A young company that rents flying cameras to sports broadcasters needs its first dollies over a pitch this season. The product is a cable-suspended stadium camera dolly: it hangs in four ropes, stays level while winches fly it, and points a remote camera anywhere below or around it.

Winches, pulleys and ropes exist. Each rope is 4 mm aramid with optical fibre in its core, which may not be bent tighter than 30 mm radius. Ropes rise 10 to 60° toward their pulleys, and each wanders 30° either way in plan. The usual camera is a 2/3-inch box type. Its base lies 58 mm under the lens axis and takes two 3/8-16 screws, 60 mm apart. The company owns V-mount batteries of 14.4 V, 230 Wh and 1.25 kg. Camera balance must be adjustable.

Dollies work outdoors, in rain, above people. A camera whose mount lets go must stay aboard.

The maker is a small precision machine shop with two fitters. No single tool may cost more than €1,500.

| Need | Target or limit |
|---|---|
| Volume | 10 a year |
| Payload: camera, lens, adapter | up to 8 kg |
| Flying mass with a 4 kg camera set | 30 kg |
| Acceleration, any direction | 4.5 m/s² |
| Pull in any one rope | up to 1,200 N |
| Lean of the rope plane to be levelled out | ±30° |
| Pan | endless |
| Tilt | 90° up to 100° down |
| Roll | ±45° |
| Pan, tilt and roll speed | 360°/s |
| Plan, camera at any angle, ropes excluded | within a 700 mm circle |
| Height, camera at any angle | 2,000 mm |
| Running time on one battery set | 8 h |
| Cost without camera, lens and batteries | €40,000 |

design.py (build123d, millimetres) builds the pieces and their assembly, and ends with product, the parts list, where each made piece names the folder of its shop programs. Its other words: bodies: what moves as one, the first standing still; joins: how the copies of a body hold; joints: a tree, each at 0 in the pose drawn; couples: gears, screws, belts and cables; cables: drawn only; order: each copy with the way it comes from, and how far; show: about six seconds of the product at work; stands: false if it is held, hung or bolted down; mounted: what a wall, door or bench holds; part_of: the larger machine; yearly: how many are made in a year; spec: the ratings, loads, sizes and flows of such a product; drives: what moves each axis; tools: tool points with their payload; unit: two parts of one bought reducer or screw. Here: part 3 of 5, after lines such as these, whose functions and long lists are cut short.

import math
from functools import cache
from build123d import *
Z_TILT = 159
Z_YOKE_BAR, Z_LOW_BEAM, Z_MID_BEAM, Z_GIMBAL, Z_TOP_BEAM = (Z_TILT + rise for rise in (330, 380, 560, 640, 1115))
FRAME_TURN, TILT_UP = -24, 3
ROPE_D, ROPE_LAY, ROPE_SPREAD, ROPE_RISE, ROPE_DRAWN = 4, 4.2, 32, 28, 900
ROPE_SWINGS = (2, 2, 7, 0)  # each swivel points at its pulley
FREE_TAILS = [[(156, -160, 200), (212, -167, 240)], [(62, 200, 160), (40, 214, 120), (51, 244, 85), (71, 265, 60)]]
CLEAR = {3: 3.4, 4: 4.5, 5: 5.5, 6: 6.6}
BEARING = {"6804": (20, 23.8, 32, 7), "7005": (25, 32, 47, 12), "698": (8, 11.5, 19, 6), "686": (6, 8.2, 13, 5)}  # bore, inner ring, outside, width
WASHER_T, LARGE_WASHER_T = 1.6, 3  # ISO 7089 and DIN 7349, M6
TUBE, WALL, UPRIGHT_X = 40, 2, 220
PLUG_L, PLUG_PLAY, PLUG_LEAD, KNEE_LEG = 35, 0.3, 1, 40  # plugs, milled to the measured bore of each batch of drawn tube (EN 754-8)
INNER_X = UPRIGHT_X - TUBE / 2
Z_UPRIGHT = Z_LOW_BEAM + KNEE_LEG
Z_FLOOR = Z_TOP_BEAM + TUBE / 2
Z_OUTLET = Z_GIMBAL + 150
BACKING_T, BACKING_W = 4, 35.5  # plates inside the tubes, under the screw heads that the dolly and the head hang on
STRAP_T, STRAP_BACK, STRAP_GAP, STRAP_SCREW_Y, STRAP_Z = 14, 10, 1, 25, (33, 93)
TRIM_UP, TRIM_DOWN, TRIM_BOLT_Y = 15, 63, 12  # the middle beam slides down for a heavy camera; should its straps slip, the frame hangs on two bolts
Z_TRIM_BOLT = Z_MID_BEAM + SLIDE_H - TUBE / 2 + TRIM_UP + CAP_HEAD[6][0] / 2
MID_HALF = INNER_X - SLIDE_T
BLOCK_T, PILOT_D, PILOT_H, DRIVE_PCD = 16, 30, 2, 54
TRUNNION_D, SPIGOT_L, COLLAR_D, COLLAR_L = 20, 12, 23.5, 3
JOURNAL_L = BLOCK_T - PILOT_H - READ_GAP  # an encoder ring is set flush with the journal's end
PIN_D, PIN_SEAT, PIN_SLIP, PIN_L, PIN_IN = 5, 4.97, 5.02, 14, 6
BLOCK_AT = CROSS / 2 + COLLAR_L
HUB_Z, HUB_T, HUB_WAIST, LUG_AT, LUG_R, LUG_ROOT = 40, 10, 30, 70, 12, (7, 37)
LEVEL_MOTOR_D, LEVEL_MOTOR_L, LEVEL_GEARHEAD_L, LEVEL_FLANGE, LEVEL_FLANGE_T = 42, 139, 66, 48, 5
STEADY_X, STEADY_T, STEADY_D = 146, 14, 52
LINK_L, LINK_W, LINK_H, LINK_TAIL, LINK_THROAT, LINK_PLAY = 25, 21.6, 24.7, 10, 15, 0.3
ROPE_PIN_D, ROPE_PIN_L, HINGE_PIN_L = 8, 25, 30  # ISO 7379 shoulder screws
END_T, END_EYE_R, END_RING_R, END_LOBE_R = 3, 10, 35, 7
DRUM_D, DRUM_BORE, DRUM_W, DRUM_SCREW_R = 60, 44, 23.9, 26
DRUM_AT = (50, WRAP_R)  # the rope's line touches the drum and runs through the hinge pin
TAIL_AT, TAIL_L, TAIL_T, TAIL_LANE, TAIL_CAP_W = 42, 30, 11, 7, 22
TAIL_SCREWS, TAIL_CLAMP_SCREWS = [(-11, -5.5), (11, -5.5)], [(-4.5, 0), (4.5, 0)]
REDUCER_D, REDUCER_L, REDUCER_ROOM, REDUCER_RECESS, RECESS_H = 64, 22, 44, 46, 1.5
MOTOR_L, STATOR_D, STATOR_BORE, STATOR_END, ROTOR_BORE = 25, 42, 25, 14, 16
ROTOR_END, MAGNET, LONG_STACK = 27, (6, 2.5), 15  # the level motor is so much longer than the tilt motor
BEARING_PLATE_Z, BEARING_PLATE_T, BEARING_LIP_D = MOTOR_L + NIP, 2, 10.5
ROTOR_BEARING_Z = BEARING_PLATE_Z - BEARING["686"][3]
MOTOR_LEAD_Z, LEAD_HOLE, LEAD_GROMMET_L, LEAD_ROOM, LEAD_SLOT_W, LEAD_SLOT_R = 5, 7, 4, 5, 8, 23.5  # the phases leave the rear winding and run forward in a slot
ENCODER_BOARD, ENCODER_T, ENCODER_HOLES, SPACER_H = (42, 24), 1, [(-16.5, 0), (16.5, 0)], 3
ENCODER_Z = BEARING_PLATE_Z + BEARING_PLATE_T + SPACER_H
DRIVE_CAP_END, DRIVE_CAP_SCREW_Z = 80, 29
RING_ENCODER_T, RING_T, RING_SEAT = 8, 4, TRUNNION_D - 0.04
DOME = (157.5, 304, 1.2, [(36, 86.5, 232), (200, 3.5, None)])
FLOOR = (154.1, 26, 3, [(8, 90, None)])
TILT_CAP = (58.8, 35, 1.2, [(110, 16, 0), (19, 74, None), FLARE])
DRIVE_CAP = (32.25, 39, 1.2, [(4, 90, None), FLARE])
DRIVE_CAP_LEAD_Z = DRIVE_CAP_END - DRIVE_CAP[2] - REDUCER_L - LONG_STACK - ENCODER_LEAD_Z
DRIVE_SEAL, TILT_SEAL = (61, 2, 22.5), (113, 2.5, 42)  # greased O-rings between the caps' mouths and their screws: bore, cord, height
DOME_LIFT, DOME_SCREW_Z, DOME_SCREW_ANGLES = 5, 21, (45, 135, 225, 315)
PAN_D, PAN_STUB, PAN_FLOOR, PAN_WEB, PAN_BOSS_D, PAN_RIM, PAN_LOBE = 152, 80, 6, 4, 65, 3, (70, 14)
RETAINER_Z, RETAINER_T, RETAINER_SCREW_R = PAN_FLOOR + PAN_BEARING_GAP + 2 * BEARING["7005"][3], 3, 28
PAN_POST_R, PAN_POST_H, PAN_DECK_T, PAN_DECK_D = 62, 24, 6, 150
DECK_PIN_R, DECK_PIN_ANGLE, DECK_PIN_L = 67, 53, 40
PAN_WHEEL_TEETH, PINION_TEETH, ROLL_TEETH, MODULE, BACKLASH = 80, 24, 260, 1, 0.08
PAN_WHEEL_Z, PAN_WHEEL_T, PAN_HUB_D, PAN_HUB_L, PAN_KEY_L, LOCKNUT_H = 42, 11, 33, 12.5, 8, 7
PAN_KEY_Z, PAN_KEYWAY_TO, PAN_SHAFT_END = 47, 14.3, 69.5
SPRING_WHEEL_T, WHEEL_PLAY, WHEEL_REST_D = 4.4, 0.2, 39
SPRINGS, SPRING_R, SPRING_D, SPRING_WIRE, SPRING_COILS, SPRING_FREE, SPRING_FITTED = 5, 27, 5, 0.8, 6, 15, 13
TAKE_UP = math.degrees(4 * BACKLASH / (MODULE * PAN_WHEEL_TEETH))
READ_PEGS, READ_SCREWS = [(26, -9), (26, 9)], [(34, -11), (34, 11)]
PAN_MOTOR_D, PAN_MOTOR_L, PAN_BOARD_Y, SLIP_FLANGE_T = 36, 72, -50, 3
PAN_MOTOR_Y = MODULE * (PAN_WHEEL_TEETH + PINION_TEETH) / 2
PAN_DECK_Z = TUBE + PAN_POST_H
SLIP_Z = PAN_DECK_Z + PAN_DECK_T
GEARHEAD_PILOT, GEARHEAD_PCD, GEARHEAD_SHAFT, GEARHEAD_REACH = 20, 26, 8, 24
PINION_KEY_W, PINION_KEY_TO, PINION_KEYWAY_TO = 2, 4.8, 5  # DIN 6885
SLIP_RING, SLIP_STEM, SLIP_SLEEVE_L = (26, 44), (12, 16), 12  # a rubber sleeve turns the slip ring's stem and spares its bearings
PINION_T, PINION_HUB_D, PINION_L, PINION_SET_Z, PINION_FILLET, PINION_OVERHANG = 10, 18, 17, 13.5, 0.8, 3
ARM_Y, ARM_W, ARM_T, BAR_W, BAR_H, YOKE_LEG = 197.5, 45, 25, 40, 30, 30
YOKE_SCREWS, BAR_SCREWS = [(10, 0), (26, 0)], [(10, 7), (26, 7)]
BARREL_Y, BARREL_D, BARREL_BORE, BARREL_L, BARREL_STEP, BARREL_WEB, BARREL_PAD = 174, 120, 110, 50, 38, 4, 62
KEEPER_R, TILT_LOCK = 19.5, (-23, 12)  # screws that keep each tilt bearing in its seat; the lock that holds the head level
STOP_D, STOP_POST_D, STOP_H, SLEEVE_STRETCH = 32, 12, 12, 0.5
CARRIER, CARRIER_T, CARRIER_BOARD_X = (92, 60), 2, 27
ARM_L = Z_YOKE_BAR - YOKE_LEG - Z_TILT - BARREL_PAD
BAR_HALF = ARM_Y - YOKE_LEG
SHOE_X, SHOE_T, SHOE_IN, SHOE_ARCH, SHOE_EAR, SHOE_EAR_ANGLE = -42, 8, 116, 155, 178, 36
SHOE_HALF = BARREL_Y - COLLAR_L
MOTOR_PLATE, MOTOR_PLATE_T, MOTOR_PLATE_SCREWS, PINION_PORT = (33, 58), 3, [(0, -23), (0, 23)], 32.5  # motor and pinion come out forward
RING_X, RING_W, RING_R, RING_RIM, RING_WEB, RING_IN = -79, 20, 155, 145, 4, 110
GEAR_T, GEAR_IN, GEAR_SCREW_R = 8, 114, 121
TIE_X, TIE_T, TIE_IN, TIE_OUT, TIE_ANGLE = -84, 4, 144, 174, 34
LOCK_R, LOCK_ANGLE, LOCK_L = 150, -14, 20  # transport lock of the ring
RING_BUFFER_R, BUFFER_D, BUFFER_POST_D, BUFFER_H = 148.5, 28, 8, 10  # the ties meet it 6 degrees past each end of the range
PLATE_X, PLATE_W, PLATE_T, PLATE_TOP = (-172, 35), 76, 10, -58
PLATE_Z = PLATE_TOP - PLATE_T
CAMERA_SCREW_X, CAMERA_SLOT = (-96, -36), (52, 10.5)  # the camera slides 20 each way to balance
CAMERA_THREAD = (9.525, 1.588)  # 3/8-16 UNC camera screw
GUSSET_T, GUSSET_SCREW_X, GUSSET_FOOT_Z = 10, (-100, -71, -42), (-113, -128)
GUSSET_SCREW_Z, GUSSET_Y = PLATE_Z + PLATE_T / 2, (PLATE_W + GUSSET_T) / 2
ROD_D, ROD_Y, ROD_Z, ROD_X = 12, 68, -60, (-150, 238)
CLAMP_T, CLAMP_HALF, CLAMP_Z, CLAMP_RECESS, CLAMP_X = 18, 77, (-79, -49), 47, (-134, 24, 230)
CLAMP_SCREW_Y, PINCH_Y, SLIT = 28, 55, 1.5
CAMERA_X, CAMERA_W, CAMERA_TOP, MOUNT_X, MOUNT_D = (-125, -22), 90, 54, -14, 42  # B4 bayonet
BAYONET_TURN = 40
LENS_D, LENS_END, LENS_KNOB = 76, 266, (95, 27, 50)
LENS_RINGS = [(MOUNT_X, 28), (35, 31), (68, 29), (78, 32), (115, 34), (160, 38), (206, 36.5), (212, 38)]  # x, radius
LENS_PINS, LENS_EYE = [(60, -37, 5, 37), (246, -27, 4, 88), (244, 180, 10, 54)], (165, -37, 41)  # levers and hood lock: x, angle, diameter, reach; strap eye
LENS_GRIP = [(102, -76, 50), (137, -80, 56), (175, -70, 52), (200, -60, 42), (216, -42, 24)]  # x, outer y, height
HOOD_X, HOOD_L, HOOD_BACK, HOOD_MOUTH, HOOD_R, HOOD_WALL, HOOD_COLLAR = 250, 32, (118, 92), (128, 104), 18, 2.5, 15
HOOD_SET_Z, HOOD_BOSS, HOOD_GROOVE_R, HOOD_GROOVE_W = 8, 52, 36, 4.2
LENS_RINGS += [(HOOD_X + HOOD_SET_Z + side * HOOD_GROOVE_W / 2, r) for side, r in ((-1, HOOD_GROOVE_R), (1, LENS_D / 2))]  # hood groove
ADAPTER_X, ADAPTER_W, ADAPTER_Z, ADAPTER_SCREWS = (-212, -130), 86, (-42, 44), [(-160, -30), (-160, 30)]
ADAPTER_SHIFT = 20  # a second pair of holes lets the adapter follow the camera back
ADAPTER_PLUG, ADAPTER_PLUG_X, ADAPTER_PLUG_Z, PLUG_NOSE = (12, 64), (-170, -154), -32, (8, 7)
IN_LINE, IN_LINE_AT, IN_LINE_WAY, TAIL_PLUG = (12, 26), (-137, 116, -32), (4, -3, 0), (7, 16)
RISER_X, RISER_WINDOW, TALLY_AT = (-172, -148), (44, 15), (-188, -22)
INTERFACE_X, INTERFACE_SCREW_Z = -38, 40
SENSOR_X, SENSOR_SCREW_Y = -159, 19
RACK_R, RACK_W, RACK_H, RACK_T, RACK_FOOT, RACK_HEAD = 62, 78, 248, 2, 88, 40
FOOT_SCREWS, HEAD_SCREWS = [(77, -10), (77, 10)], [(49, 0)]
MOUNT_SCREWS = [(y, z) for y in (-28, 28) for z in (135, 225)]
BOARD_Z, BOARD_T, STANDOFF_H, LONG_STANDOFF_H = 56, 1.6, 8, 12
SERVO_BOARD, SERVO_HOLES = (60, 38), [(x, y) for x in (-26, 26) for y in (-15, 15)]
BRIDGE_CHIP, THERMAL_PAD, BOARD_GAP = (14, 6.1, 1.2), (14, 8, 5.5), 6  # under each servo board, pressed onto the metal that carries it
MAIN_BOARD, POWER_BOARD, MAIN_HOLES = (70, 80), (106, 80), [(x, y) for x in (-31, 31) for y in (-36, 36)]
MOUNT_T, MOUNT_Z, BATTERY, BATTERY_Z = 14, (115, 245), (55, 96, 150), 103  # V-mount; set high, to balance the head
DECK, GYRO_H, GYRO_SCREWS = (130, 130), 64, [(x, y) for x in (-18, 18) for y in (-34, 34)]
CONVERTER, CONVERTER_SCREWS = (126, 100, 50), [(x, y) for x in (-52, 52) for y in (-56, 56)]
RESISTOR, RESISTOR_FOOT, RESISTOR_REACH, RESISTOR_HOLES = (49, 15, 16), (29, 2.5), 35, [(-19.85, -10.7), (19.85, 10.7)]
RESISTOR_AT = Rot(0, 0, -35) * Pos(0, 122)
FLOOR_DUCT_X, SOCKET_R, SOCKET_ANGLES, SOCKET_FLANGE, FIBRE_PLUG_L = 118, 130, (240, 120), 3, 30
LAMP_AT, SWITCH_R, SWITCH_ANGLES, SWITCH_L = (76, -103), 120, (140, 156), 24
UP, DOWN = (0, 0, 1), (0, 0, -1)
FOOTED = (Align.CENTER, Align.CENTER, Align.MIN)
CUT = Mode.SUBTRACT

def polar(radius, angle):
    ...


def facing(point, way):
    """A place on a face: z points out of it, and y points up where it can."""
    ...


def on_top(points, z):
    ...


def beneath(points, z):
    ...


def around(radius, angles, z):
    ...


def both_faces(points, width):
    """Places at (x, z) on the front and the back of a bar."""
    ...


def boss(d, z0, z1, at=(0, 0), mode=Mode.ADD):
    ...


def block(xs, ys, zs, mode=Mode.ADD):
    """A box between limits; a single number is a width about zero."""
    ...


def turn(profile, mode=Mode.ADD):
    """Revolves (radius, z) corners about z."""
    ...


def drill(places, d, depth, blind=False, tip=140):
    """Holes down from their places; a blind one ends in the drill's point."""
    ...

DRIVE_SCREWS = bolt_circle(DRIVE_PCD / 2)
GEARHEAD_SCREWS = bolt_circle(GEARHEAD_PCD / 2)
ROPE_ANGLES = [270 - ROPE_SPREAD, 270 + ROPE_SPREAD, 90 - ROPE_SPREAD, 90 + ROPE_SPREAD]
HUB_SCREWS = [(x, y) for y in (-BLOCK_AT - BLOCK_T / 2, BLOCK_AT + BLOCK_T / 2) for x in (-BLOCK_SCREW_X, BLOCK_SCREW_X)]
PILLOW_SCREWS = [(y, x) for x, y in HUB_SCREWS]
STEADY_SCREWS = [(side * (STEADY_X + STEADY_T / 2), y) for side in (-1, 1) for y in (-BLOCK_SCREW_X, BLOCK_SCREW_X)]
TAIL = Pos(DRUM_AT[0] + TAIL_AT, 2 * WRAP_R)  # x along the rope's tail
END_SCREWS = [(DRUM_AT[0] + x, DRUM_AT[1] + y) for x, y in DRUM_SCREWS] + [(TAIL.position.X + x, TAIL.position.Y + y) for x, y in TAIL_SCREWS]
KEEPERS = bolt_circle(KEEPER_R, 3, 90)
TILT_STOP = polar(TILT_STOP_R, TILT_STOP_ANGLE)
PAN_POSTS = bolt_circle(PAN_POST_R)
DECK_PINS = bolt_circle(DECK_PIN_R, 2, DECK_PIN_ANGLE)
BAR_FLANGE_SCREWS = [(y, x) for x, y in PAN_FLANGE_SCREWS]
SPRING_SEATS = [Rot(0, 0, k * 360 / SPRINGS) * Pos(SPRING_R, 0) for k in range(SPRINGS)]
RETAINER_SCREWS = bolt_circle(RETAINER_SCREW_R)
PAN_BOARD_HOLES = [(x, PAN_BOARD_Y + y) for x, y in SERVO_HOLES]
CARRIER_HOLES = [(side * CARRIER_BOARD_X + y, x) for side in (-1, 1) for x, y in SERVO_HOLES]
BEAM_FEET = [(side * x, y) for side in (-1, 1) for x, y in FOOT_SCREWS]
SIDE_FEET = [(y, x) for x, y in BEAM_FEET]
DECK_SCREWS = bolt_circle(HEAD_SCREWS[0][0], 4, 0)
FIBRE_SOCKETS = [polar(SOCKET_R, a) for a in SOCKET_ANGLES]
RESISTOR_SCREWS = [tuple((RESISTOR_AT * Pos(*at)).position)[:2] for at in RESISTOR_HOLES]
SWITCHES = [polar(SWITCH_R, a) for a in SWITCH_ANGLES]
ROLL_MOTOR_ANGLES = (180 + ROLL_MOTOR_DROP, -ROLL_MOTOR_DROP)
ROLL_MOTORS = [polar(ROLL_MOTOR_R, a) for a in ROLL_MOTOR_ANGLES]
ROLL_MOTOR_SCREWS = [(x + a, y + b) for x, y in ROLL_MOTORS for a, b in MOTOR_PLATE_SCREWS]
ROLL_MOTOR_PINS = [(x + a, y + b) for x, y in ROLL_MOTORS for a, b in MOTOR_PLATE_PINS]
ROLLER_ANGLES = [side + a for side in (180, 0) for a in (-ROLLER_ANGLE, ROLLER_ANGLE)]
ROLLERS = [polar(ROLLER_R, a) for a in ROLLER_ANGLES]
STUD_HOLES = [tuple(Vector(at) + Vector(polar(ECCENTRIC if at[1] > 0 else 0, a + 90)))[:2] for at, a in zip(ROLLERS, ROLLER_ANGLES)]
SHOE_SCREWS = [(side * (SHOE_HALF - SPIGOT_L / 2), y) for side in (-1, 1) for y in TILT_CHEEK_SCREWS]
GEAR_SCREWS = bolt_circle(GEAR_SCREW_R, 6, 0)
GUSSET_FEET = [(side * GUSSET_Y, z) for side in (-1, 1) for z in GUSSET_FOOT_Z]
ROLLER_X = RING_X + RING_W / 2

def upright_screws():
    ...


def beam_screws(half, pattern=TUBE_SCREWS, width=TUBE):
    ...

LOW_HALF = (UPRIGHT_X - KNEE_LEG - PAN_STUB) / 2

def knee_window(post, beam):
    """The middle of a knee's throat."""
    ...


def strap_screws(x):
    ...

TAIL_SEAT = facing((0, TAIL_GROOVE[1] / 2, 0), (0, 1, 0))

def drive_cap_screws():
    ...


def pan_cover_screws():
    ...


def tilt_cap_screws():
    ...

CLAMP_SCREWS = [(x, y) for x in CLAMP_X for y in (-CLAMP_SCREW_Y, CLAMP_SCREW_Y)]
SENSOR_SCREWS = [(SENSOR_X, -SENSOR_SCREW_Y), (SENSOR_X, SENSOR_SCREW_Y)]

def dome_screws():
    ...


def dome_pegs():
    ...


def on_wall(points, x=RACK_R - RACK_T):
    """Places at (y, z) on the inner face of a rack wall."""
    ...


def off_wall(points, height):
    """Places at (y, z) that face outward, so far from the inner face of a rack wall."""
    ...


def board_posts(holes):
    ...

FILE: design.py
@cache
def make_slip_ring():
    with BuildPart() as part:
        boss(REDUCER_D, 0, SLIP_FLANGE_T)
        boss(SLIP_RING[0], 0, SLIP_RING[1])
        boss(SLIP_STEM[0] + 0.1, 0, 30.05, mode=CUT)
        drill(on_top(DRIVE_SCREWS, SLIP_FLANGE_T), CLEAR[4], SLIP_FLANGE_T)
    return part.part


@cache
def make_slip_rotor():
    with BuildPart() as part:
        boss(SLIP_STEM[0], -SLIP_STEM[1], 30)
    return part.part


# ================================================================ bought electrics and payload
def v_wedge(grow, mode):
    """The dovetail of a V-mount, narrowing downward."""
    face, middle = RACK_R + MOUNT_T, sum(MOUNT_Z) / 2
    sections = []
    for x, half in ((face, 7), (face - 5 - grow, 10)):
        with BuildSketch(Plane.YZ.offset(x)) as section:
            Polygon((-half - grow, middle - 20), (half + grow, middle - 20), (half + 10 + grow, middle + 20), (-half - 10 - grow, middle + 20), align=None)
        sections.append(section.sketch)
    loft(sections, mode=mode)


@cache
def make_battery_mount():
    face, catch = RACK_R + MOUNT_T, sum(MOUNT_Z) / 2 + 20
    with BuildPart() as part:
        block((RACK_R, face), RACK_W, MOUNT_Z)
        fillet(part.edges().filter_by(Axis.X), 6)
        v_wedge(0.05, CUT)
        block((face - 5.05, face), 42, (catch, MOUNT_Z[1]), CUT)
        with BuildSketch(Plane.XZ):  # the sprung latch
            Polygon((face - 6, catch + 0.1), (face - 4.4, catch + 0.1), (face - 5.05, catch + 5), (face - 6, catch + 5), align=None)
        extrude(amount=5, both=True)
        drill(on_wall(MOUNT_SCREWS, RACK_R), 4, 9)
    return part.part


@cache
def make_battery():
    face, (depth, width, height) = RACK_R + MOUNT_T, BATTERY
    with BuildPart() as part:
        block((face, face + depth), width, (BATTERY_Z, BATTERY_Z + height))
        fillet(part.edges().filter_by(Axis.X), 8)
        chamfer(part.faces().sort_by(Axis.X)[-1].edges(), 5)
        v_wedge(0, Mode.ADD)
    return part.part


@cache
def make_gyro():
    with BuildPart() as part:
        block(52, 84, (0, 10))
        block(52, 58, (0, GYRO_H))
        fillet(part.edges().filter_by(Axis.Z), 5)
        drill(beneath(GYRO_SCREWS, 0), 4, 9)
    return part.part


@cache
def make_fibre_converter():
    length, width, height = CONVERTER
    with BuildPart() as part:
        block(length, width, (5, height))
        fillet(part.edges().filter_by(Axis.X), 4)
        for x, y in CONVERTER_SCREWS:
            block((x - 7, x + 7), (y - math.copysign(16, y), y + math.copysign(6, y)), (0, 5))
        with Locations((0, 0, height)):
            with GridLocations(0, 10, 1, 9):
                Box(length, 4, 4, mode=CUT)
        drill(beneath(CONVERTER_SCREWS, 0), CLEAR[4], 5)
    return part.part


def bayonet_lugs(angle, depths, width, mode):
    """The three lugs of the B4 mount, or the gaps that they enter by."""
    with BuildSketch(Plane.YZ.offset(MOUNT_X - depths[1])) as lugs:
        with PolarLocations(MOUNT_D / 2, 3, angle):
            Rectangle(width / 3, width)
    extrude(lugs.sketch, depths[1] - depths[0], mode=mode)


@cache
def make_camera():
    with BuildPart() as part:
        block(CAMERA_X, CAMERA_W, (PLATE_TOP, CAMERA_TOP))
        fillet(part.edges().filter_by(Axis.X), 6)
        with BuildSketch(Plane.YZ.offset(CAMERA_X[1])):
            Circle(34)
        extrude(amount=MOUNT_X - CAMERA_X[1])
        with Locations(*both_faces([(-95, 15)], CAMERA_W)):
            with GridLocations(0, 7, 1, 6):
                Box(36, 3, 3, mode=CUT)
        drill([facing((MOUNT_X, 0, 0), (1, 0, 0))], MOUNT_D + 0.04, 14)
        drill([facing((MOUNT_X - 7, 0, 0), (1, 0, 0))], MOUNT_D + 7, 4)
        bayonet_lugs(BAYONET_TURN, (0, 8), 13, CUT)
        drill(beneath([(x, 0) for x in CAMERA_SCREW_X], PLATE_TOP), CAMERA_THREAD[0], 12)
        drill(interface_screws(0), 3, 8)
    return part.part


def interface_screws(lift):
    return [facing((INTERFACE_X, -CAMERA_W / 2 - lift, z), (0, -1, 0)) for z in (-INTERFACE_SCREW_Z, INTERFACE_SCREW_Z)]


@cache
def make_lens():
    ends = [x for x, _ in LENS_RINGS[1:]] + [LENS_END]
    barrel = [p for (x, r), end in zip(LENS_RINGS, ends) for p in ((x, r), (end, r))]
    with BuildPart() as part:
        with BuildSketch():
            Polygon((MOUNT_X - 10, 0), (MOUNT_X - 10, MOUNT_D / 2), (MOUNT_X, MOUNT_D / 2), *barrel, (LENS_END, LENS_D / 2 - 3), (LENS_END - 8, LENS_D / 2 - 3), (LENS_END - 8, 0), align=None)
        revolve(axis=Axis.X)
        bayonet_lugs(0, (7, 10), 12, Mode.ADD)
        for x, outer, height in LENS_GRIP:  # zoom and iris servo
            with BuildSketch(Plane.YZ.offset(x)):
                with Locations(((outer - 16) / 2, 0)):
                    RectangleRounded(-outer - 16, height, height / 3)
        loft()
        with BuildSketch(Plane.XZ):  # extender knob
            with Locations((LENS_KNOB[0], 0)):
                Circle(LENS_KNOB[1] / 2)
        extrude(amount=-LENS_KNOB[2])
        for x, angle, d, reach in LENS_PINS:
            with Locations(facing((x, 0, 0), (0, *polar(1, angle)))):
                Cylinder(d / 2, reach, align=FOOTED)
        x, angle, reach = LENS_EYE
        with Locations(facing((x, *polar(reach, angle)), (0, *polar(1, angle + 90)))):
            Torus(5, 1.2)
    return part.part


@cache
def make_front_glass():
    with BuildPart() as part:
        with BuildSketch(Plane.XZ):
            with BuildLine():
                Polyline((0, 7), (0, 0), (LENS_D / 2 - 3, 0), (LENS_D / 2 - 3, 2))
                TangentArc((0, 7), (LENS_D / 2 - 3, 2), tangent=(1, 0))
            make_face()
        revolve(axis=Axis.Z)
    return part.part


TALLY_SCREWS = [(TALLY_AT[0] + x, TALLY_AT[1] + 22) for x in (-12, 12)]
ADAPTER_SOCKETS = [facing((x, ADAPTER_W / 2, ADAPTER_PLUG_Z), (0, 1, 0)) for x in ADAPTER_PLUG_X]
ADAPTER_HOLES = [(x + shift, y) for x, y in ADAPTER_SCREWS for shift in (0, ADAPTER_SHIFT)]


@cache
def make_camera_adapter():
    with BuildPart() as part:
        block(ADAPTER_X, ADAPTER_W, ADAPTER_Z)
        fillet(part.edges(), 4)
        drill(beneath(ADAPTER_HOLES, ADAPTER_Z[0]), 4, 12)
        drill(on_top(TALLY_SCREWS, ADAPTER_Z[1]), 3, 8)
        drill(ADAPTER_SOCKETS, *PLUG_NOSE)
    return part.part


@cache
def make_adapter_plug():
    (d, length), (nose, depth) = ADAPTER_PLUG, PLUG_NOSE
    with BuildPart() as part:
        turn([(0, 0), (d / 2, 0), (d / 2, 20), (d / 2 - 1, 20), (d / 2 - 1, 22), (d / 2, 22), (d / 2, length - 22), (3, length), (0, length)])
        boss(nose, 1 - depth, 0)
    return part.part


@cache
def make_coupler(d, length, bore):
    with BuildPart() as part:
        boss(d, 0, length)
        chamfer(part.edges().filter_by(GeomType.CIRCLE), (d - bore) / 4)
        boss(bore, 0, length, mode=CUT)
    return part.part


@cache
def make_tally_lamp():
    with BuildPart() as part:
        block(37, 36, (0, 26))
        fillet(part.edges().filter_by(Axis.Z), 3)
        block(31, (0, 27), (0, 3))
        drill(on_top([(x - TALLY_AT[0], y - TALLY_AT[1]) for x, y in TALLY_SCREWS], 3), CLEAR[3], 3)
    return part.part


@cache
def make_flanged_box(width, screw_at, height):
    """A small case with a screw ear at each end."""
    with BuildPart() as part:
        block(width, 2 * screw_at - 9, (0, height))
        fillet(part.edges().filter_by(Axis.Z), 3)
        block(width - 8, 2 * screw_at + 9, (0, 3))
        drill(on_top([(0, -screw_at), (0, screw_at)], 3), CLEAR[3], 3)
    return part.part


# ================================================================ where each copy sits, in the order in which it is fitted
PLACES, BODIES, JOINS = {}, {"hub": []}, []

FRAME = Rot(0, 0, FRAME_TURN)
GIMBAL = FRAME * Pos(0, 0, Z_GIMBAL)
MIDDLE = FRAME * Pos(0, 0, Z_MID_BEAM)
PAN = FRAME * Pos(0, 0, Z_LOW_BEAM - TUBE / 2)
SHAFT = Pos(0, 0, Z_LOW_BEAM - TUBE / 2)
RACK = FRAME * Pos(0, 0, Z_FLOOR + FLOOR[2])
BAR = Pos(0, 0, Z_YOKE_BAR) * Rot(0, 0, 90)
YOKE = Pos(0, 0, Z_TILT)
TILT = YOKE * Rot(0, -TILT_UP, 0)
FLIP = Rot(0, 180, 0)
SIDES = [Rot(0, 0, 0), Rot(0, 0, 180)]
RIGHT, FAR, LEFT, NEAR = (GIMBAL * place for place in around(BLOCK_AT, (0, 90, 180, 270), 0))
NEAR_BARREL, FAR_BARREL = (YOKE * place for place in around(BARREL_Y, (270, 90), 0))
TRUNNION_MOUTH = TILT * facing((0, SHOE_HALF - SPIGOT_L, 0), (0, -1, 0))

SWIVELS = [GIMBAL * Rot(0, 0, a) * Pos(LUG_AT, 0, HUB_Z + HUB_T / 2) * Rot(0, 0, swing) for a, swing in zip(ROPE_ANGLES, ROPE_SWINGS)]
ROPE_ENDS = [at * Pos(LINK_L, 0, 0) * Rot(0, -ROPE_RISE, 0) * Rot(90, 0, 0) for at in SWIVELS]


def lift(z):
    return Pos(0, 0, z)


def point(place, local=(0, 0, 0)):
    return [round(v, 4) for v in (place * Pos(*local)).position]


def heading(place, local=UP):
    return [round(v, 7) for v in (place * Pos(*local)).position - place.position]


def along_lens(x):
    return TILT * facing((x, 0, 0), (1, 0, 0))


def within(frame, places):
    return [frame * place for place in places]


def copy(piece, body, place, join=None):
    """Places one copy; join is (another copy, how they are joined)."""
    PLACES.setdefault(piece, []).append(place)
    name = f"{piece}-{len(PLACES[piece])}"
    BODIES.setdefault(body, []).append(name)
    if join:
        JOINS.append([name, *join])
    return name


TRAVEL = {"@dome": 320, "Dished pan cover": 90, "Rod": 400, "Pan shaft": 100, "Camera plate": 160, "@camera": 120, "Key": 15, "Nylon spacer": 10,
          "Washer": 15, "Lock nut": 15, "Beam backing": 250, "Bar backing": 210}


def travel(name):
    """How far a copy or a group comes in a straight line."""
    piece = name.split("-")[0]
    if " screw M" in piece:
        return int(piece.split("x")[-1]) + 4
    return TRAVEL.get(piece, 60)


class Bench:
    """The steps that build one group."""

    def __init__(self, name):
        self.name, self.steps = name, []

    def bring(self, names, way):
        self.steps.append({"put": names, "from": list(way), "travel": travel(names[0])} if self.steps else {"put": names})

    def fit(self, piece, body, place, way=UP, join=None):
        """One copy, which comes from way in its own axes."""
        name = copy(piece, body, place, join)
        self.bring([name], heading(place, way))
        return name

    def fit_all(self, piece, body, places, way=UP, join=None):
        """Copies that come from the same side go in together."""
        sides = {}
        for place in places:
            sides.setdefault(tuple(heading(place, way)), []).append(copy(piece, body, place, join))
        for side, names in sides.items():
            self.bring(names, list(side))

    def fit_unit(self, parts, way):
        """The (piece, body, place) parts of one bought unit."""
        names = [copy(*part) for part in parts]
        self.bring(names, heading(parts[0][2], way))
        return names

    def fit_bearing(self, name, inner_body, outer_body, place, way=UP):
        return self.fit_unit([(f"{name} inner ring", inner_body, place), (f"{name} outer ring", outer_body, place)], way)

    def take(self, group, way=UP):
        self.bring(["@" + group.name], way)
        self.steps.insert(-1, {"group": group.name, "steps": group.steps})


def meshing(angle, wheel_teeth):
    """How far a pinion that stands at this angle to its wheel is turned, so that their teeth mesh."""
    return angle + 180 + (angle * wheel_teeth % 360 + 180) / PINION_TEETH


def fit_trunnion(bench, body, place, holder):
    trunnion = bench.fit("Trunnion", body, place)
    bench.fit_all("Dowel", body, within(place, around(PIN_IN, (90, 270), -COLLAR_L - SPIGOT_L / 2)), join=(holder, "press"))
    return trunnion


def block_with_bearing(name, piece, body, place, trunnion, trunnion_body):
    bench = Bench(name)
    housing = bench.fit(piece, body, place)
    inner, outer = bench.fit_bearing("Trunnion bearing", trunnion_body, body, place, DOWN)
    JOINS.extend([[outer, housing, "press"], [inner, trunnion, "press"]])
    return bench, housing


def fit_bolt(bench, piece, body, head, grip):
    bench.fit(piece, body, head)
    tail = head * lift(-grip) * FLIP
    bench.fit("Washer", body, tail)
    bench.fit("Lock nut", body, tail * lift(WASHER_T))


def fit_strain_wave_drive(bench, name, fixed, moving, face, output, trunnion, longer=0):
    """Reducer, frameless motor and motor encoder on a bearing block's outer face."""
    def sized(piece):
        return f"Long {piece.lower()}" if longer else piece

    rotor, back = f"{name.lower()} rotor", face * lift(REDUCER_L)
    rear = back * lift(longer)
    _, spline, generator = bench.fit_unit([(f"{name} reducer", fixed, face), (f"{name} flexspline", moving, output), (f"{name} wave generator", rotor, face)], UP)
    JOINS.append([spline, trunnion, "glue"])  # medium retaining compound fills the spline's play
    motor = Bench(f"{name} motor")
    housing = motor.fit(sized("Motor housing"), fixed, back)
    inner, outer = motor.fit_bearing("Rotor bearing", rotor, fixed, rear * lift(ROTOR_BEARING_Z))
    stator, magnets = motor.fit_unit([(sized("Stator"), fixed, back), (sized("Rotor"), rotor, back)], DOWN)
    shaft = motor.fit(sized("Rotor shaft"), rotor, back, DOWN, (generator, "glue"))  # retaining compound, 6 Nm
    JOINS.extend([[outer, housing, "press"], [inner, shaft, "press"], [stator, housing, "glue"], [magnets, shaft, "glue"]])
    motor.fit("Rotor circlip", rotor, rear * lift(BEARING_PLATE_Z), join=(shaft, "snap"))
    motor.fit_all("Lead grommet", fixed, within(back, around(REDUCER_D / 2 - LEAD_GROMMET_L, [270], MOTOR_LEAD_Z)), join=(housing, "press"))
    motor.fit("Encoder magnet", rotor, rear * lift(ROTOR_END), join=(shaft, "glue"))  # magnetised across its diameter
    motor.fit("Bearing plate", fixed, rear * lift(BEARING_PLATE_Z))
    motor.fit_all("Nylon spacer", fixed, within(rear, on_top(ENCODER_HOLES, ENCODER_Z - SPACER_H)))
    motor.fit("Encoder board", fixed, rear * lift(ENCODER_Z))
    motor.fit_all("Button screw M3x12", fixed, within(rear, on_top(ENCODER_HOLES, ENCODER_Z + ENCODER_T)))
    bench.take(motor, heading(face))
    bench.fit_all("Cap screw M4x70" if longer else "Cap screw M4x55", fixed, within(rear, on_top(DRIVE_SCREWS, MOTOR_L)))


def fit_servo_board(bench, name, body, place, carrier):
    bench.fit("Thermal pad", body, place * lift(-BOARD_GAP), join=(carrier, "glue"))
    card = Bench(f"{name} board")
    board = card.fit("Servo board", body, place)
    card.fit("Bridge chip", body, place * lift(-BRIDGE_CHIP[2]), DOWN, (board, "solder"))
    bench.take(card, heading(place))
    bench.fit_all("Button screw M3x6", body, within(place, on_top(SERVO_HOLES, BOARD_T)))


def fit_lock(bench, name, face, out):
    """Drawn open and jammed by its nut; screwed in, its tip enters a hole in the other link."""
    lock = Bench(name)
    lock.fit("Lock screw", "tilt frame", face * lift(out))
    lock.fit("Jam nut", "tilt frame", face, DOWN)
    bench.take(lock, heading(face))


def fit_pinion_drive(bench, piece, fixed, body, face, clock, plate):
    """A gearmotor on its plate. The key drives the pinion, and a set screw on the key keeps it in line."""
    shaft = face * Rot(0, 0, clock)
    bench.fit_unit([(f"{piece} gearmotor", fixed, face), (f"{piece} motor shaft", body, shaft)], UP)
    bench.fit_all("Cap screw M3x8" if plate == MOTOR_PLATE_T else "Cap screw M3x12", fixed, within(face, beneath(GEARHEAD_SCREWS, -plate)))
    pinion = shaft * lift(-GEARHEAD_REACH - PINION_OVERHANG)
    bench.fit("Pinion", body, pinion, DOWN)
    bench.fit_all("Set screw M3x4", body, within(pinion, around(PINION_KEY_TO + 4, [0], PINION_SET_Z)))


def build_gimbal():
    bench = Bench("gimbal")
    cross = bench.fit("Cross block", "cross", GIMBAL)
    right, far, left, near = (fit_trunnion(bench, "cross", place, cross) for place in (RIGHT, FAR, LEFT, NEAR))
    for name, place, trunnion in (("right pillow", RIGHT, right), ("left pillow", LEFT, left)):
        bench.take(block_with_bearing(name, "Pillow block", "frame", place, trunnion, "cross")[0], heading(place))
        face = place * lift(BLOCK_T)
        _, spline = bench.fit_unit([("Level gearmotor", "frame", face), ("Level motor shaft", "cross", face)], UP)
        JOINS.append([spline, trunnion, "glue"])
        bench.fit_all("Cap screw M4x12", "frame", within(face, on_top(DRIVE_SCREWS, LEVEL_FLANGE_T)))
        bench.fit("Motor steady", "frame", place * lift(STEADY_X - BLOCK_AT))
    for name, place, trunnion in (("near cheek", NEAR, near), ("far cheek", FAR, far)):
        bench.take(block_with_bearing(name, "Hub cheek", "hub", place, trunnion, "cross")[0], heading(place))
    hub = Bench("hub plate")
    plate = hub.fit("Hub plate", "hub", GIMBAL * lift(HUB_Z))
    hub.fit_all("Bush", "hub", [at * face * lift(HUB_T / 2) for face in (lift(0), FLIP) for at in SWIVELS], join=(plate, "press"))
    hub.fit("Stop pad", "hub", GIMBAL * Rot(90, 0, 0), (0, -1, 0), (plate, "glue"))
    bench.take(hub)
    bench.fit_all("Cap screw M6x25", "hub", within(GIMBAL, on_top(HUB_SCREWS, HUB_Z + HUB_T)))
    drive = NEAR * lift(BLOCK_T) * Rot(0, 0, 90)  # its leads leave sideways, clear of the pan cover
    fit_strain_wave_drive(bench, "Level", "hub", "cross", drive, NEAR * lift(BLOCK_T), near, LONG_STACK)
    bench.fit("Drive cap seal", "hub", NEAR * lift(BLOCK_T + REDUCER_L + DRIVE_SEAL[2]))
    cap = drive * lift(DRIVE_CAP_END - DRIVE_CAP[2]) * FLIP
    cover = bench.fit("Drive cap", "hub", cap, DOWN)
    bench.fit_all("Small grommet", "hub", within(cap, around(DRIVE_CAP[0] + DRIVE_CAP[2], [270], DRIVE_CAP_LEAD_Z)), join=(cover, "snap"))
    bench.fit_all("Button screw M3x6", "hub", within(cap, drive_cap_screws()))  # their heads are set in sealant
    bench.fit("Encoder ring", "cross", FAR * lift(JOURNAL_L - RING_T), join=(far, "glue"))
    bench.fit("Encoder head", "hub", FAR * lift(BLOCK_T))
    bench.fit_all("Cap screw M4x20", "hub", within(FAR, on_top(DRIVE_SCREWS, BLOCK_T + RING_ENCODER_T)))

    beam = Bench("middle beam")
    tube = beam.fit("Middle beam", "frame", MIDDLE)
    beam.fit("Beam pad", "frame", GIMBAL * Rot(0, 0, 90) * Rot(-90, 0, 0), (0, -1, 0), (tube, "glue"))
    bench.take(beam, DOWN)
    bench.fit("Beam backing", "frame", MIDDLE * lift(TUBE / 2 - WALL - BACKING_T), (1, 0, 0))
    bench.fit_all("Cap screw M6x20", "frame", within(MIDDLE, beneath(PILLOW_SCREWS, TUBE / 2 - WALL - BACKING_T)))
    bench.fit_all("Button screw M5x10", "frame", within(MIDDLE, beneath(STEADY_SCREWS, TUBE / 2 - WALL)))
    bench.fit_all("Slide plate", "frame", [MIDDLE * side * Pos(INNER_X, 0, 0) for side in SIDES], (1, 0, 0))
    bench.fit_all("Button screw M5x10", "frame", within(MIDDLE, beam_screws(MID_HALF)))
    return bench


def build_pan_wheel():
    bench, at = Bench("pan wheel"), SHAFT * lift(PAN_WHEEL_Z)
    wheel = bench.fit("Pan wheel", "yoke", at)
    bench.fit("Pan encoder ring", "yoke", at * lift(PAN_WHEEL_T), join=(wheel, "glue"))
    end = facing((0, -SPRING_FREE / 2, SPRING_WHEEL_T + WHEEL_PLAY / 2), (0, 1, 0))
    bench.fit_all("Wheel spring", "yoke", [at * seat * end for seat in SPRING_SEATS], (0, -1, 0))
    bench.fit("Spring wheel", "yoke", at * Rot(0, 0, TAKE_UP), DOWN)
    return bench


def build_pan_unit():
    bench, width = Bench("pan unit"), BEARING["7005"][3]
    base = bench.fit("Pan base", "frame", PAN)
    bench.fit("Shaft seal", "frame", PAN, DOWN, (base, "press"))
    bench.fit_all("Long dowel", "frame", within(PAN, on_top(DECK_PINS, SLIP_Z + 1 - DECK_PIN_L)), join=(base, "press"))
    # A matched pair, back to back on equal spacers, both push fits: the retainer clamps the outer rings, two jammed nuts the inner ones.
    bench.fit_bearing("Pan bearing", "yoke", "frame", PAN * lift(PAN_FLOOR))
    bench.fit("Bearing spacer", "frame", PAN * lift(PAN_FLOOR + width))
    bench.fit("Inner spacer", "yoke", SHAFT * lift(PAN_FLOOR + width))
    bench.fit_bearing("Pan bearing", "yoke", "frame", PAN * lift(RETAINER_Z - width))
    bench.fit("Bearing retainer", "frame", PAN * lift(RETAINER_Z))
    bench.fit_all("Button screw M3x8", "frame", within(PAN, on_top(RETAINER_SCREWS, RETAINER_Z + RETAINER_T)))
    shaft = bench.fit("Pan shaft", "yoke", SHAFT, DOWN)
    bench.fit("Wheel spacer", "yoke", SHAFT * lift(RETAINER_Z))
    bench.fit_all("Key", "yoke", within(SHAFT, around(BEARING["7005"][0] / 2 - 2.5, [0], PAN_KEY_Z)))
    bench.take(build_pan_wheel())
    for k in range(2):
        bench.fit("Shaft nut", "yoke", SHAFT * lift(PAN_WHEEL_Z + PAN_HUB_L + k * LOCKNUT_H))
    sleeve = bench.fit("Slip ring sleeve", "yoke", SHAFT * lift(PAN_SHAFT_END - 1 - SLIP_SLEEVE_L), join=(shaft, "press"))
    bench.fit_all("Deck post", "frame", within(PAN, on_top(PAN_POSTS, TUBE)))

    drive, deck = Bench("pan drive"), PAN * lift(PAN_DECK_Z)
    plate = drive.fit("Pan deck", "frame", deck)
    drive.fit_all("Long standoff", "frame", within(deck, on_top(PAN_BOARD_HOLES, 0)), DOWN, (plate, "press"))
    drive.fit("Pan read head", "frame", deck, DOWN)
    drive.fit_all("Cap screw M3x12", "frame", within(deck, on_top(READ_SCREWS, PAN_DECK_T)))
    clock = meshing(90 + FRAME_TURN - TAKE_UP / 2, PAN_WHEEL_TEETH) + TAKE_UP / 2 - FRAME_TURN
    fit_pinion_drive(drive, "Pan", "frame", "pan pinion", deck * Pos(0, PAN_MOTOR_Y, PAN_DECK_T), clock, PAN_DECK_T)
    _, stem = drive.fit_unit([("Slip ring", "frame", PAN * lift(SLIP_Z)), ("Slip ring rotor", "yoke", PAN * lift(SLIP_Z))], UP)
    JOINS.append([stem, sleeve, "press"])
    drive.fit_all("Button screw M4x8", "frame", within(PAN, on_top(DRIVE_SCREWS, SLIP_Z + SLIP_FLANGE_T)))
    fit_servo_board(drive, "pan", "frame", deck * Pos(0, PAN_BOARD_Y, LONG_STANDOFF_H), plate)
    bench.take(drive)
    bench.fit_all("Cap screw M4x12", "frame", within(deck, on_top(PAN_POSTS, PAN_DECK_T)))
    for side in SIDES:
        beam = PAN * side * Pos(PAN_STUB + LOW_HALF, 0, TUBE / 2)
        bench.fit("Low beam", "frame", beam, (1, 0, 0))
    sealed = Bench("sealed cover")
    half = sealed.fit("Pan cover", "frame", PAN)
    sealed.fit("Cover seal", "frame", PAN, (0, -1, 0), (half, "glue"))
    bench.take(sealed)
    bench.steps[-1] = {"put": ["@sealed cover"], "path": [heading(PAN, move) for move in ((0, 5, 0), (0, 0, 30), (0, 80, 0))]}  # over the motor
    bench.fit("Dished pan cover", "frame", PAN * SIDES[1], (0, 1, 0))
    bench.fit_all("Button screw M4x8", "frame", [at for side in SIDES for at in within(PAN * side, pan_cover_screws())])
    bench.fit("Yoke bar", "yoke", BAR, DOWN)
    bench.fit("Bar backing", "yoke", BAR * lift(BAR_H / 2 - WALL - BACKING_T), (1, 0, 0))
    bench.fit_all("Cap screw M5x16", "yoke", within(BAR, beneath(BAR_FLANGE_SCREWS, BAR_H / 2 - WALL - BACKING_T)))
    return bench


def build_tower():
    bench = Bench("battery tower")
    floor = bench.fit("Dome floor", "frame", RACK)
    bench.fit_all("Clinch nut M4", "frame", [RACK * at * FLIP for at in around(FLOOR[0] - 0.05, DOME_SCREW_ANGLES, DOME_SCREW_Z - FLOOR[2])], join=(floor, "press"))
    bench.fit_all("Fibre socket", "frame", within(RACK, beneath(FIBRE_SOCKETS, -FLOOR[2])))
    for piece, place in zip(("Main switch", "Stop button"), within(RACK, beneath(SWITCHES, -FLOOR[2]))):
        bench.fit(piece, "frame", place)
    bench.fit_all("Switch nut", "frame", within(RACK, on_top(SWITCHES + FIBRE_SOCKETS, 0)))
    bench.fit_all("Status lamp", "frame", within(RACK, beneath([LAMP_AT], 1)), DOWN, (floor, "glue"))
    bench.fit("Brake resistor", "frame", RACK * RESISTOR_AT)
    bench.fit_all("Button screw M3x6", "frame", within(RACK, on_top(RESISTOR_SCREWS, RESISTOR_FOOT[1])))
    bench.fit("Gyro", "frame", RACK)
    bench.fit_all("Button screw M4x10", "frame", within(RACK, beneath(GYRO_SCREWS, -FLOOR[2])))
    for k, board in enumerate(("level 2", "Power board", "level 1", "Stabiliser board")):
        holes = MAIN_HOLES if k % 2 else SERVO_HOLES
        side, at = Bench(f"tower side {k + 1}"), RACK * Rot(0, 0, 90 * k)
        wall = side.fit("Rack wall", "frame", at)
        side.fit_all("Clinch nut M5", "frame", within(at, on_top(FOOT_SCREWS, RACK_T)), join=(wall, "press"))
        side.fit_all("Clinch nut M4", "frame", within(at, beneath(HEAD_SCREWS, RACK_H - RACK_T)), join=(wall, "press"))
        side.fit_all("Standoff", "frame", within(at, off_wall(board_posts(holes), 0)), DOWN, (wall, "press"))
        side.fit("Battery mount", "frame", at, (1, 0, 0))
        side.fit_all("Button screw M4x10", "frame", within(at, on_wall(MOUNT_SCREWS)))
        seat, = within(at, off_wall([(0, BOARD_Z)], STANDOFF_H))
        if holes is SERVO_HOLES:
            fit_servo_board(side, board, "frame", seat, wall)
        else:
            side.fit(board, "frame", seat)
            side.fit_all("Button screw M3x6", "frame", within(seat, on_top(holes, BOARD_T)))
        bench.take(side, heading(at, (1, 0, 1)))
    bench.fit_all("Button screw M5x10", "frame", within(RACK, beneath(SIDE_FEET, -FLOOR[2])))
    beam = bench.fit("Top beam", "frame", FRAME * lift(Z_TOP_BEAM), DOWN)
    bench.fit_all("Button screw M5x10", "frame", within(RACK, beneath(BEAM_FEET, -FLOOR[2] - WALL)))
    bench.fit_all("Large grommet", "frame", [RACK * side * Pos(FLOOR_DUCT_X, 0) for side in SIDES], join=(beam, "press"))
    JOINS.extend([f"Large grommet-{k}", floor, "press"] for k in (1, 2))
    roof = Bench("tower roof")
    deck = roof.fit("Rack deck", "frame", RACK * lift(RACK_H))
    roof.fit_all("Clinch nut M4", "frame", within(RACK, beneath(CONVERTER_SCREWS, RACK_H)), join=(deck, "press"))
    bench.take(roof)
    bench.fit_all("Button screw M4x8", "frame", within(RACK, on_top(DECK_SCREWS, RACK_H + RACK_T)))
    bench.fit("Fibre converter", "frame", RACK * lift(RACK_H + RACK_T))
    bench.fit_all("Button screw M4x10", "frame", within(RACK, on_top(CONVERTER_SCREWS, RACK_H + RACK_T + 5)))
    return bench


def build_frame_side(name, side):
    bench, at = Bench(name), FRAME * side * Pos(UPRIGHT_X, 0, 0)
    upright = bench.fit("Upright", "frame", at * lift(Z_UPRIGHT))
    bench.fit("Grommet", "frame", at * facing((-TUBE / 2, 0, Z_OUTLET), (-1, 0, 0)), join=(upright, "snap"))
    corner = bench.fit("Frame knee", "frame", at * lift(Z_LOW_BEAM), DOWN)
    bench.fit("Knee plug", "frame", at * lift(Z_LOW_BEAM) * knee_window((TUBE, TUBE), (TUBE, TUBE)), join=(corner, "press"))
    bench.fit("Top corner", "frame", at * lift(Z_TOP_BEAM))
    bench.fit_all("Button screw M5x10", "frame", within(at * lift(Z_UPRIGHT), upright_screws()))
    fit_bolt(bench, "Cap screw M6x50", "frame", at * facing((-TUBE / 2, TRIM_BOLT_Y, Z_TRIM_BOLT), (-1, 0, 0)), TUBE)
    return bench


def build_tilt_frame():
    bench, shoe = Bench("tilt frame"), along_lens(SHOE_X)
    horseshoe = bench.fit("Horseshoe", "tilt frame", shoe)
    bench.fit_all("Dowel", "tilt frame", within(shoe, on_top(ROLL_MOTOR_PINS, 0)), join=(horseshoe, "press"))
    trunnions = []
    for name, side in (("near", -1), ("far", 1)):
        pivot = Bench(f"{name} pivot")
        cheek = pivot.fit("Tilt cheek", "tilt frame", TILT * Pos(0, side * (SHOE_HALF - SPIGOT_L / 2), 0))
        trunnions.append(fit_trunnion(pivot, "tilt frame", TILT * facing((0, side * BARREL_Y, 0), (0, side, 0)), cheek))
        if name == "far":
            pivot.fit("Trunnion seal", "tilt frame", TRUNNION_MOUTH, join=(trunnions[-1], "press"))
        bench.take(pivot, heading(shoe))
    bench.fit_all("Cap screw M5x16", "tilt frame", within(shoe, beneath(SHOE_SCREWS, 0)))

    wheel, ring = Bench("ring"), along_lens(RING_X)
    wheel.fit("Roll ring", "cradle", ring)
    wheel.fit("Roll gear", "cradle", ring * lift(RING_W))
    wheel.fit_all("Cap screw M4x12", "cradle", within(ring, beneath(GEAR_SCREWS, RING_W - RING_WEB)))
    wheel.fit_all("Gusset", "cradle", [TILT * Pos(0, y, 0) for y in (-GUSSET_Y, GUSSET_Y)], (-1, 0, 0))
    wheel.fit_all("Cap screw M4x20", "cradle", within(ring, on_top(GUSSET_FEET[::2], RING_W + GEAR_T)))
    wheel.fit_all("Cap screw M4x12", "cradle", within(ring, on_top(GUSSET_FEET[1::2], RING_W)))
    stop = ring * facing((0, RING_BUFFER_R, 0), DOWN)
    post = wheel.fit("Buffer post", "cradle", stop)
    wheel.fit("Buffer", "cradle", stop, join=(post, "press"))
    wheel.fit("Flanged screw M4x16", "cradle", stop * lift(BUFFER_H))
    half = BEARING["698"][3] / 2
    for k, (at, angle) in enumerate(zip(ROLLERS, ROLLER_ANGLES)):
        body, place = f"roller {k + 1}", along_lens(ROLLER_X) * Pos(*at, 0) * Rot(0, 0, angle)
        roller = Bench(body)
        tyre = roller.fit("Roller" if k < 2 else "Red roller", body, place)
        inner, outer = roller.fit_bearing("Roller bearing", "tilt frame", body, place * lift(-half))
        JOINS.append([outer, tyre, "snap"])
        roller.fit("Eccentric stud" if at[1] > 0 else "Roller stud", "tilt frame", place, join=(inner, "press"))
        roller.fit("Roller sleeve", "tilt frame", place * lift(TIE_X + TIE_T - ROLLER_X), DOWN)
        wheel.take(roller, heading(place, (1, 0, 0)))
    for piece, side in zip(("Red roller tie", "Roller tie"), SIDES):
        wheel.fit(piece, "tilt frame", along_lens(TIE_X) * side, DOWN)
    wheel.fit_all("Button screw M4x10", "tilt frame", within(along_lens(TIE_X), beneath(ROLLERS, 0)))
    bench.take(wheel, heading(shoe, DOWN))
    bench.fit_all("Large washer", "tilt frame", within(shoe, on_top(STUD_HOLES, SHOE_T)))
    bench.fit_all("Cap screw M6x16", "tilt frame", within(shoe, on_top(STUD_HOLES, SHOE_T + LARGE_WASHER_T)))

    for name, angle, at in zip(("near", "far"), ROLL_MOTOR_ANGLES, ROLL_MOTORS):
        drive, seat = Bench(f"{name} roll drive"), shoe * Pos(*at, SHOE_T)
        drive.fit("Motor plate", "tilt frame", seat)
        fit_pinion_drive(drive, "Roll", "tilt frame", f"{name} roll pinion", seat * lift(MOTOR_PLATE_T), meshing(angle, ROLL_TEETH), MOTOR_PLATE_T)
        bench.take(drive, heading(shoe))
    bench.fit_all("Button screw M4x10", "tilt frame", within(shoe, on_top(ROLL_MOTOR_SCREWS, SHOE_T + MOTOR_PLATE_T)))
    fit_lock(bench, "roll lock", along_lens(TIE_X) * beneath([polar(LOCK_R, LOCK_ANGLE)], 0)[0], LOCK_L - TIE_T)
    fit_lock(bench, "tilt lock", PLACES["Tilt cheek"][0] * both_faces([TILT_LOCK], SPIGOT_L)[1], LOCK_L - SPIGOT_L)

    bench.fit("Camera plate", "cradle", TILT * lift(PLATE_Z), (-1, 0, 0))
    bench.fit_all("Cap screw M4x20", "cradle", within(TILT, both_faces([(x, GUSSET_SCREW_Z) for x in GUSSET_SCREW_X], PLATE_W + 2 * GUSSET_T)))
    return bench, trunnions


def build_yoke_side(name, place, side, trunnion):
    bench, housing = block_with_bearing(name, "Tilt housing", "yoke", place, trunnion, "tilt frame")
    bench.fit_all("Keeper screw", "yoke", within(place, beneath(KEEPERS, 0)))
    bench.fit("Duct bush", "yoke", place * facing((0, BARREL_PAD + PLUG_L, ARM_Y - BARREL_Y), (0, 1, 0)), join=(housing, "press"))
    arm = BAR * side * Pos(ARM_Y, 0, -YOKE_LEG - ARM_L / 2) * Rot(0, -90, 0)
    bench.fit("Yoke arm", "yoke", arm, (1, 0, 0))
    bench.fit("Yoke knee", "yoke", BAR * side * Pos(ARM_Y, 0, 0) * Rot(180, 0, 0), DOWN)
    bench.fit_all("Button screw M5x10", "yoke", within(arm, beam_screws(ARM_L / 2, YOKE_SCREWS, ARM_W)))
    return bench


def fit_head(bench):
    frame, (near, far) = build_tilt_frame()
    near_side = build_yoke_side("near arm", NEAR_BARREL, SIDES[1], near)
    far_side = build_yoke_side("far arm", FAR_BARREL, SIDES[0], far)
    stop = facing((*TILT_STOP, 0), DOWN)
    post = near_side.fit("Stop post", "yoke", NEAR_BARREL * stop)
    near_side.fit("Stop sleeve", "yoke", NEAR_BARREL * stop, join=(post, "press"))
    fit_bolt(near_side, "Flanged screw M6x25", "yoke", NEAR_BARREL * stop * lift(STOP_H), STOP_H + BARREL_WEB)
    far_side.fit("Barrel plug", "yoke", FAR_BARREL * stop, join=("Tilt housing-2", "press"))  # shuts the spare hole
    bench.take(near_side, heading(NEAR_BARREL))
    bench.take(frame, heading(FAR_BARREL))
    bench.take(far_side, heading(FAR_BARREL))
    bench.fit_all("Button screw M5x10", "yoke", within(BAR, beam_screws(BAR_HALF, BAR_SCREWS, BAR_W)))
    for barrel, trunnion in ((NEAR_BARREL, near), (FAR_BARREL, far)):
        bench.fit("Trunnion circlip", "tilt frame", barrel * lift(BEARING["6804"][3]), join=(trunnion, "snap"))
    fit_strain_wave_drive(bench, "Tilt", "yoke", "tilt frame", NEAR_BARREL * lift(BLOCK_T), TILT * facing((0, -BARREL_Y - BLOCK_T, 0), (0, -1, 0)), near)

    bench.fit("Encoder ring", "tilt frame", FAR_BARREL * lift(JOURNAL_L - RING_T), join=(far, "glue"))
    bench.fit("Encoder head", "yoke", FAR_BARREL * lift(BLOCK_T))
    rack, carrier = Bench("head boards"), FAR_BARREL * lift(BLOCK_T + RING_ENCODER_T)
    plate = rack.fit("Board carrier", "yoke", carrier)
    rack.fit_all("Standoff", "yoke", within(carrier, on_top(CARRIER_HOLES, 0)), DOWN, (plate, "press"))
    bench.take(rack, heading(carrier))
    bench.fit_all("Button screw M4x20", "yoke", within(carrier, on_top(DRIVE_SCREWS, CARRIER_T)))
    for name, side in zip(("tilt", "roll"), SIDES):
        fit_servo_board(bench, name, "yoke", carrier * side * Pos(CARRIER_BOARD_X, 0, STANDOFF_H) * Rot(0, 0, 90), plate)
    for barrel in (NEAR_BARREL, FAR_BARREL):
        cap = barrel * lift(BARREL_STEP + TILT_CAP[1]) * FLIP
        bench.fit("Tilt cap seal", "yoke", barrel * lift(TILT_SEAL[2]))
        bench.fit("Tilt cap", "yoke", cap, DOWN)
        bench.fit_all("Button screw M3x6", "yoke", within(cap, tilt_cap_screws()))

def fit_payload(bench):
    rear, middle, front = (TILT * Pos(x, 0, 0) for x in CLAMP_X)
    bench.fit("Rear rod clamp", "cradle", rear, DOWN)
    bench.fit("Rod clamp", "cradle", middle, DOWN)
    bench.fit_all("Cap screw M4x20", "cradle", within(TILT, beneath(CLAMP_SCREWS[:4], CLAMP_Z[0])))
    body = Bench("camera")
    camera = body.fit("Camera", "cradle", TILT)
    body.fit("Lens interface", "cradle", TILT * facing((INTERFACE_X, -CAMERA_W / 2, 0), (0, -1, 0)))
    body.fit_all("Button screw M3x8", "cradle", within(TILT, interface_screws(3)))
    bench.take(body, heading(TILT, (1, 0, 0)))
    bench.fit_all("Camera screw", "cradle", within(TILT, beneath([(x, 0) for x in CAMERA_SCREW_X], PLATE_Z)))
    lens, _ = bench.fit_unit([("Lens", "cradle", TILT), ("Front glass", "cradle", along_lens(LENS_END - 8))], (1, 0, 0))
    bench.steps[-1]["turn"] = {"at": point(TILT), "axis": heading(TILT, (1, 0, 0)), "angle": BAYONET_TURN}
    JOINS.append([lens, camera, "clamp"])
    bench.fit_all("Rod", "cradle", [along_lens(ROD_X[0]) * Pos(y, ROD_Z, 0) for y in (-ROD_Y, ROD_Y)])
    bench.fit("Lens support", "cradle", front, DOWN)
    bench.fit("Rod clamp", "cradle", front, (1, 0, 0))
    bench.fit_all("Cap screw M4x20", "cradle", within(TILT, beneath(CLAMP_SCREWS[4:], CLAMP_Z[0])))
    bench.fit_all("Cap screw M4x30", "cradle", within(TILT, beneath([(x, y) for x in CLAMP_X for y in (-PINCH_Y, PINCH_Y)], CLAMP_Z[0])))
    JOINS.extend([rod, clamp, "clamp"] for rod in ("Rod-1", "Rod-2") for clamp in ("Rear rod clamp-1", "Rod clamp-1", "Rod clamp-2"))
    shade, at = Bench("hood"), along_lens(HOOD_X)
    hood = shade.fit("Lens hood", "cradle", at)
    shade.fit_all("Insert", "cradle", within(at, around(HOOD_BOSS, [270], HOOD_SET_Z)), join=(hood, "press"))  # knurled and melted in
    bench.take(shade, heading(at))
    bench.fit_all("Set screw M4x16", "cradle", within(at, around(HOOD_GROOVE_R + 16, [270], HOOD_SET_Z)))
    bench.fit("Adapter riser", "cradle", TILT * lift(PLATE_TOP), (-1, 0, 0))
    back = Bench("adapter")
    adapter = back.fit("Camera adapter", "cradle", TILT)
    back.fit("Tally lamp", "cradle", TILT * Pos(*TALLY_AT, ADAPTER_Z[1]))
    back.fit_all("Button screw M3x8", "cradle", within(TILT, on_top(TALLY_SCREWS, ADAPTER_Z[1] + 3)))
    bench.take(back, heading(TILT, (-1, 0, 0)))
    bench.fit_all("Cap screw M4x35", "cradle", within(TILT, beneath(ADAPTER_SCREWS, PLATE_Z)))
    bench.fit_all("Adapter plug", "cradle", within(TILT, ADAPTER_SOCKETS), join=(adapter, "press"))
    bench.fit("In-line coupler", "cradle", TILT * facing(IN_LINE_AT, IN_LINE_WAY), DOWN)
    bench.fit_all("Cradle sensor", "cradle", within(TILT, beneath([(SENSOR_X, 0)], PLATE_Z)))
    bench.fit_all("Button screw M3x8", "cradle", within(TILT, beneath(SENSOR_SCREWS, PLATE_Z - 3)))


def fit_terminations(bench):
    for k, (swivel, end) in enumerate(zip(SWIVELS, ROPE_ENDS), 1):
        link, drum = Bench(f"swivel {k}"), Bench(f"termination {k}")
        fork = link.fit("Swivel link", link.name, swivel)
        link.fit_all("Bush", link.name, within(swivel, both_faces([(LINK_L, 0)], LINK_W)), join=(fork, "press"))
        bench.take(link, heading(swivel, (1, 0, 0)))
        fit_bolt(bench, "Rope pin", link.name, swivel * lift(LINK_H / 2), ROPE_PIN_L)
        body, clamp = drum.name, end * TAIL * TAIL_SEAT
        drum.fit("Termination plate", body, end * lift(-DRUM_W / 2 - END_T))
        drum.fit("Rope drum", body, end * Pos(*DRUM_AT, -DRUM_W / 2))
        drum.fit("Tail post", body, end * TAIL)
        drum.fit("Termination plate", body, end * lift(DRUM_W / 2))
        drum.fit_all("Button screw M4x10", body, within(end, on_top(END_SCREWS, DRUM_W / 2 + END_T) + beneath(END_SCREWS, -DRUM_W / 2 - END_T)))
        drum.fit("Tail clamp", body, clamp)
        drum.fit_all("Button screw M4x10", body, within(clamp, on_top(TAIL_CLAMP_SCREWS, END_T)))
        bench.take(drum, heading(end, (1, 0, 0)))
        fit_bolt(bench, "Long rope pin", body, end * lift(DRUM_W / 2 + END_T), HINGE_PIN_L)


def build_dolly():
    bench = Bench("dolly")
    right, left = heading(FRAME, (1, 0, 0)), heading(FRAME, (-1, 0, 0))
    bench.take(build_frame_side("left side", SIDES[1]))
    gimbal = build_gimbal()
    fit_terminations(gimbal)
    for group in (build_pan_unit(), build_tower(), gimbal, build_frame_side("right side", SIDES[0])):
        bench.take(group, right)
    bench.fit_all("Button screw M5x10", "frame", within(FRAME * lift(Z_TOP_BEAM), beam_screws(INNER_X)))
    for upright, side in zip(("Upright-2", "Upright-1"), SIDES):
        bench.fit_all("Button screw M5x10", "frame", within(PAN * side * Pos(PAN_STUB + LOW_HALF, 0, TUBE / 2), beam_screws(LOW_HALF)))
        plate = MIDDLE * side * Pos(INNER_X, 0, 0)
        bench.fit_all("Clamp strap", "frame", [plate * lift(z) for z in STRAP_Z], (1, 0, 0), (upright, "clamp"))
        bench.fit_all("Cap screw M5x60", "frame", within(plate, strap_screws(TUBE + STRAP_BACK)))
    fit_head(bench)
    fit_payload(bench)
    for k in range(4):
        bench.fit("Battery", "frame", RACK * Rot(0, 0, 90 * k), join=(f"Battery mount-{k + 1}", "snap"))
    hood, at = Bench("dome"), FRAME * lift(Z_FLOOR + DOME_LIFT + DOME[1]) * FLIP
    dome = hood.fit("Dome", "frame", at)
    hood.fit_all("Standoff", "frame", [at * peg * FLIP for peg in dome_pegs()], DOWN, (dome, "press"))
    bench.take(hood)
    bench.fit_all("Button screw M4x8", "frame", within(at, dome_screws()))
    for k, end in enumerate(ROPE_ENDS, 1):
        bench.fit("Rope sleeve", f"termination {k}", end * TAIL * facing((TAIL_L / 2, 0, TAIL_LANE), (1, 0, 0)))
    bench.fit_all("Fibre plug", "frame", within(RACK, beneath(FIBRE_SOCKETS, -FLOOR[2] - SOCKET_FLANGE)))
    for k, (*_, before, end) in zip((2, 3), FREE_TAILS):
        bench.fit("Tail cap", f"termination {k}", GIMBAL * facing(end, Vector(before) - Vector(end)), DOWN)
    return bench.steps


ORDER = build_dolly()


# ================================================================ ropes and cables
# Each cable is one screened jacket with a plug of its own; no motor shares one with its encoder. Plugs on the boards are left off
def way(body, place, *points):
    return [(body, Vector(point(place, p))) for p in points]


def cable(d, corners, finish="black rubber", bend=3.3):
    """A cable along (body, point) corners, each rounded to bend diameters or as far as its neighbours allow."""
    points = [p for _, p in corners]
    runs = [b - a for a, b in zip(points, points[1:])]
    turns = [0] + [math.tan(math.radians(a.get_angle(b)) / 2) + 1e-6 for a, b in zip(runs, runs[1:])] + [0]
    room = [run.length / (a + b + 1e-6) for run, a, b in zip(runs, turns, turns[1:])]
    stations = [(corners[0][0], points[0], runs[0])]
    for k in range(1, len(runs)):
        back = turns[k] * min(bend * d, room[k - 1], room[k])
        stations += [(corners[k][0], points[k] + run.normalized() * side * back, run) for side, run in ((-1, runs[k - 1]), (1, runs[k]))]
    stations.append((corners[-1][0], points[-1], runs[-1]))
    apart = [a for a, b in zip(stations, stations[1:]) if (a[1] - b[1]).length > 0.5] + stations[-1:]
    return {"d": d, "finish": finish, "through": [[body, [round(v, 2) for v in p], [round(v, 4) for v in run.normalized()]] for body, p, run in apart]}


def loop(d, corners, finish="black rubber"):
    return cable(d, corners, finish, 100)
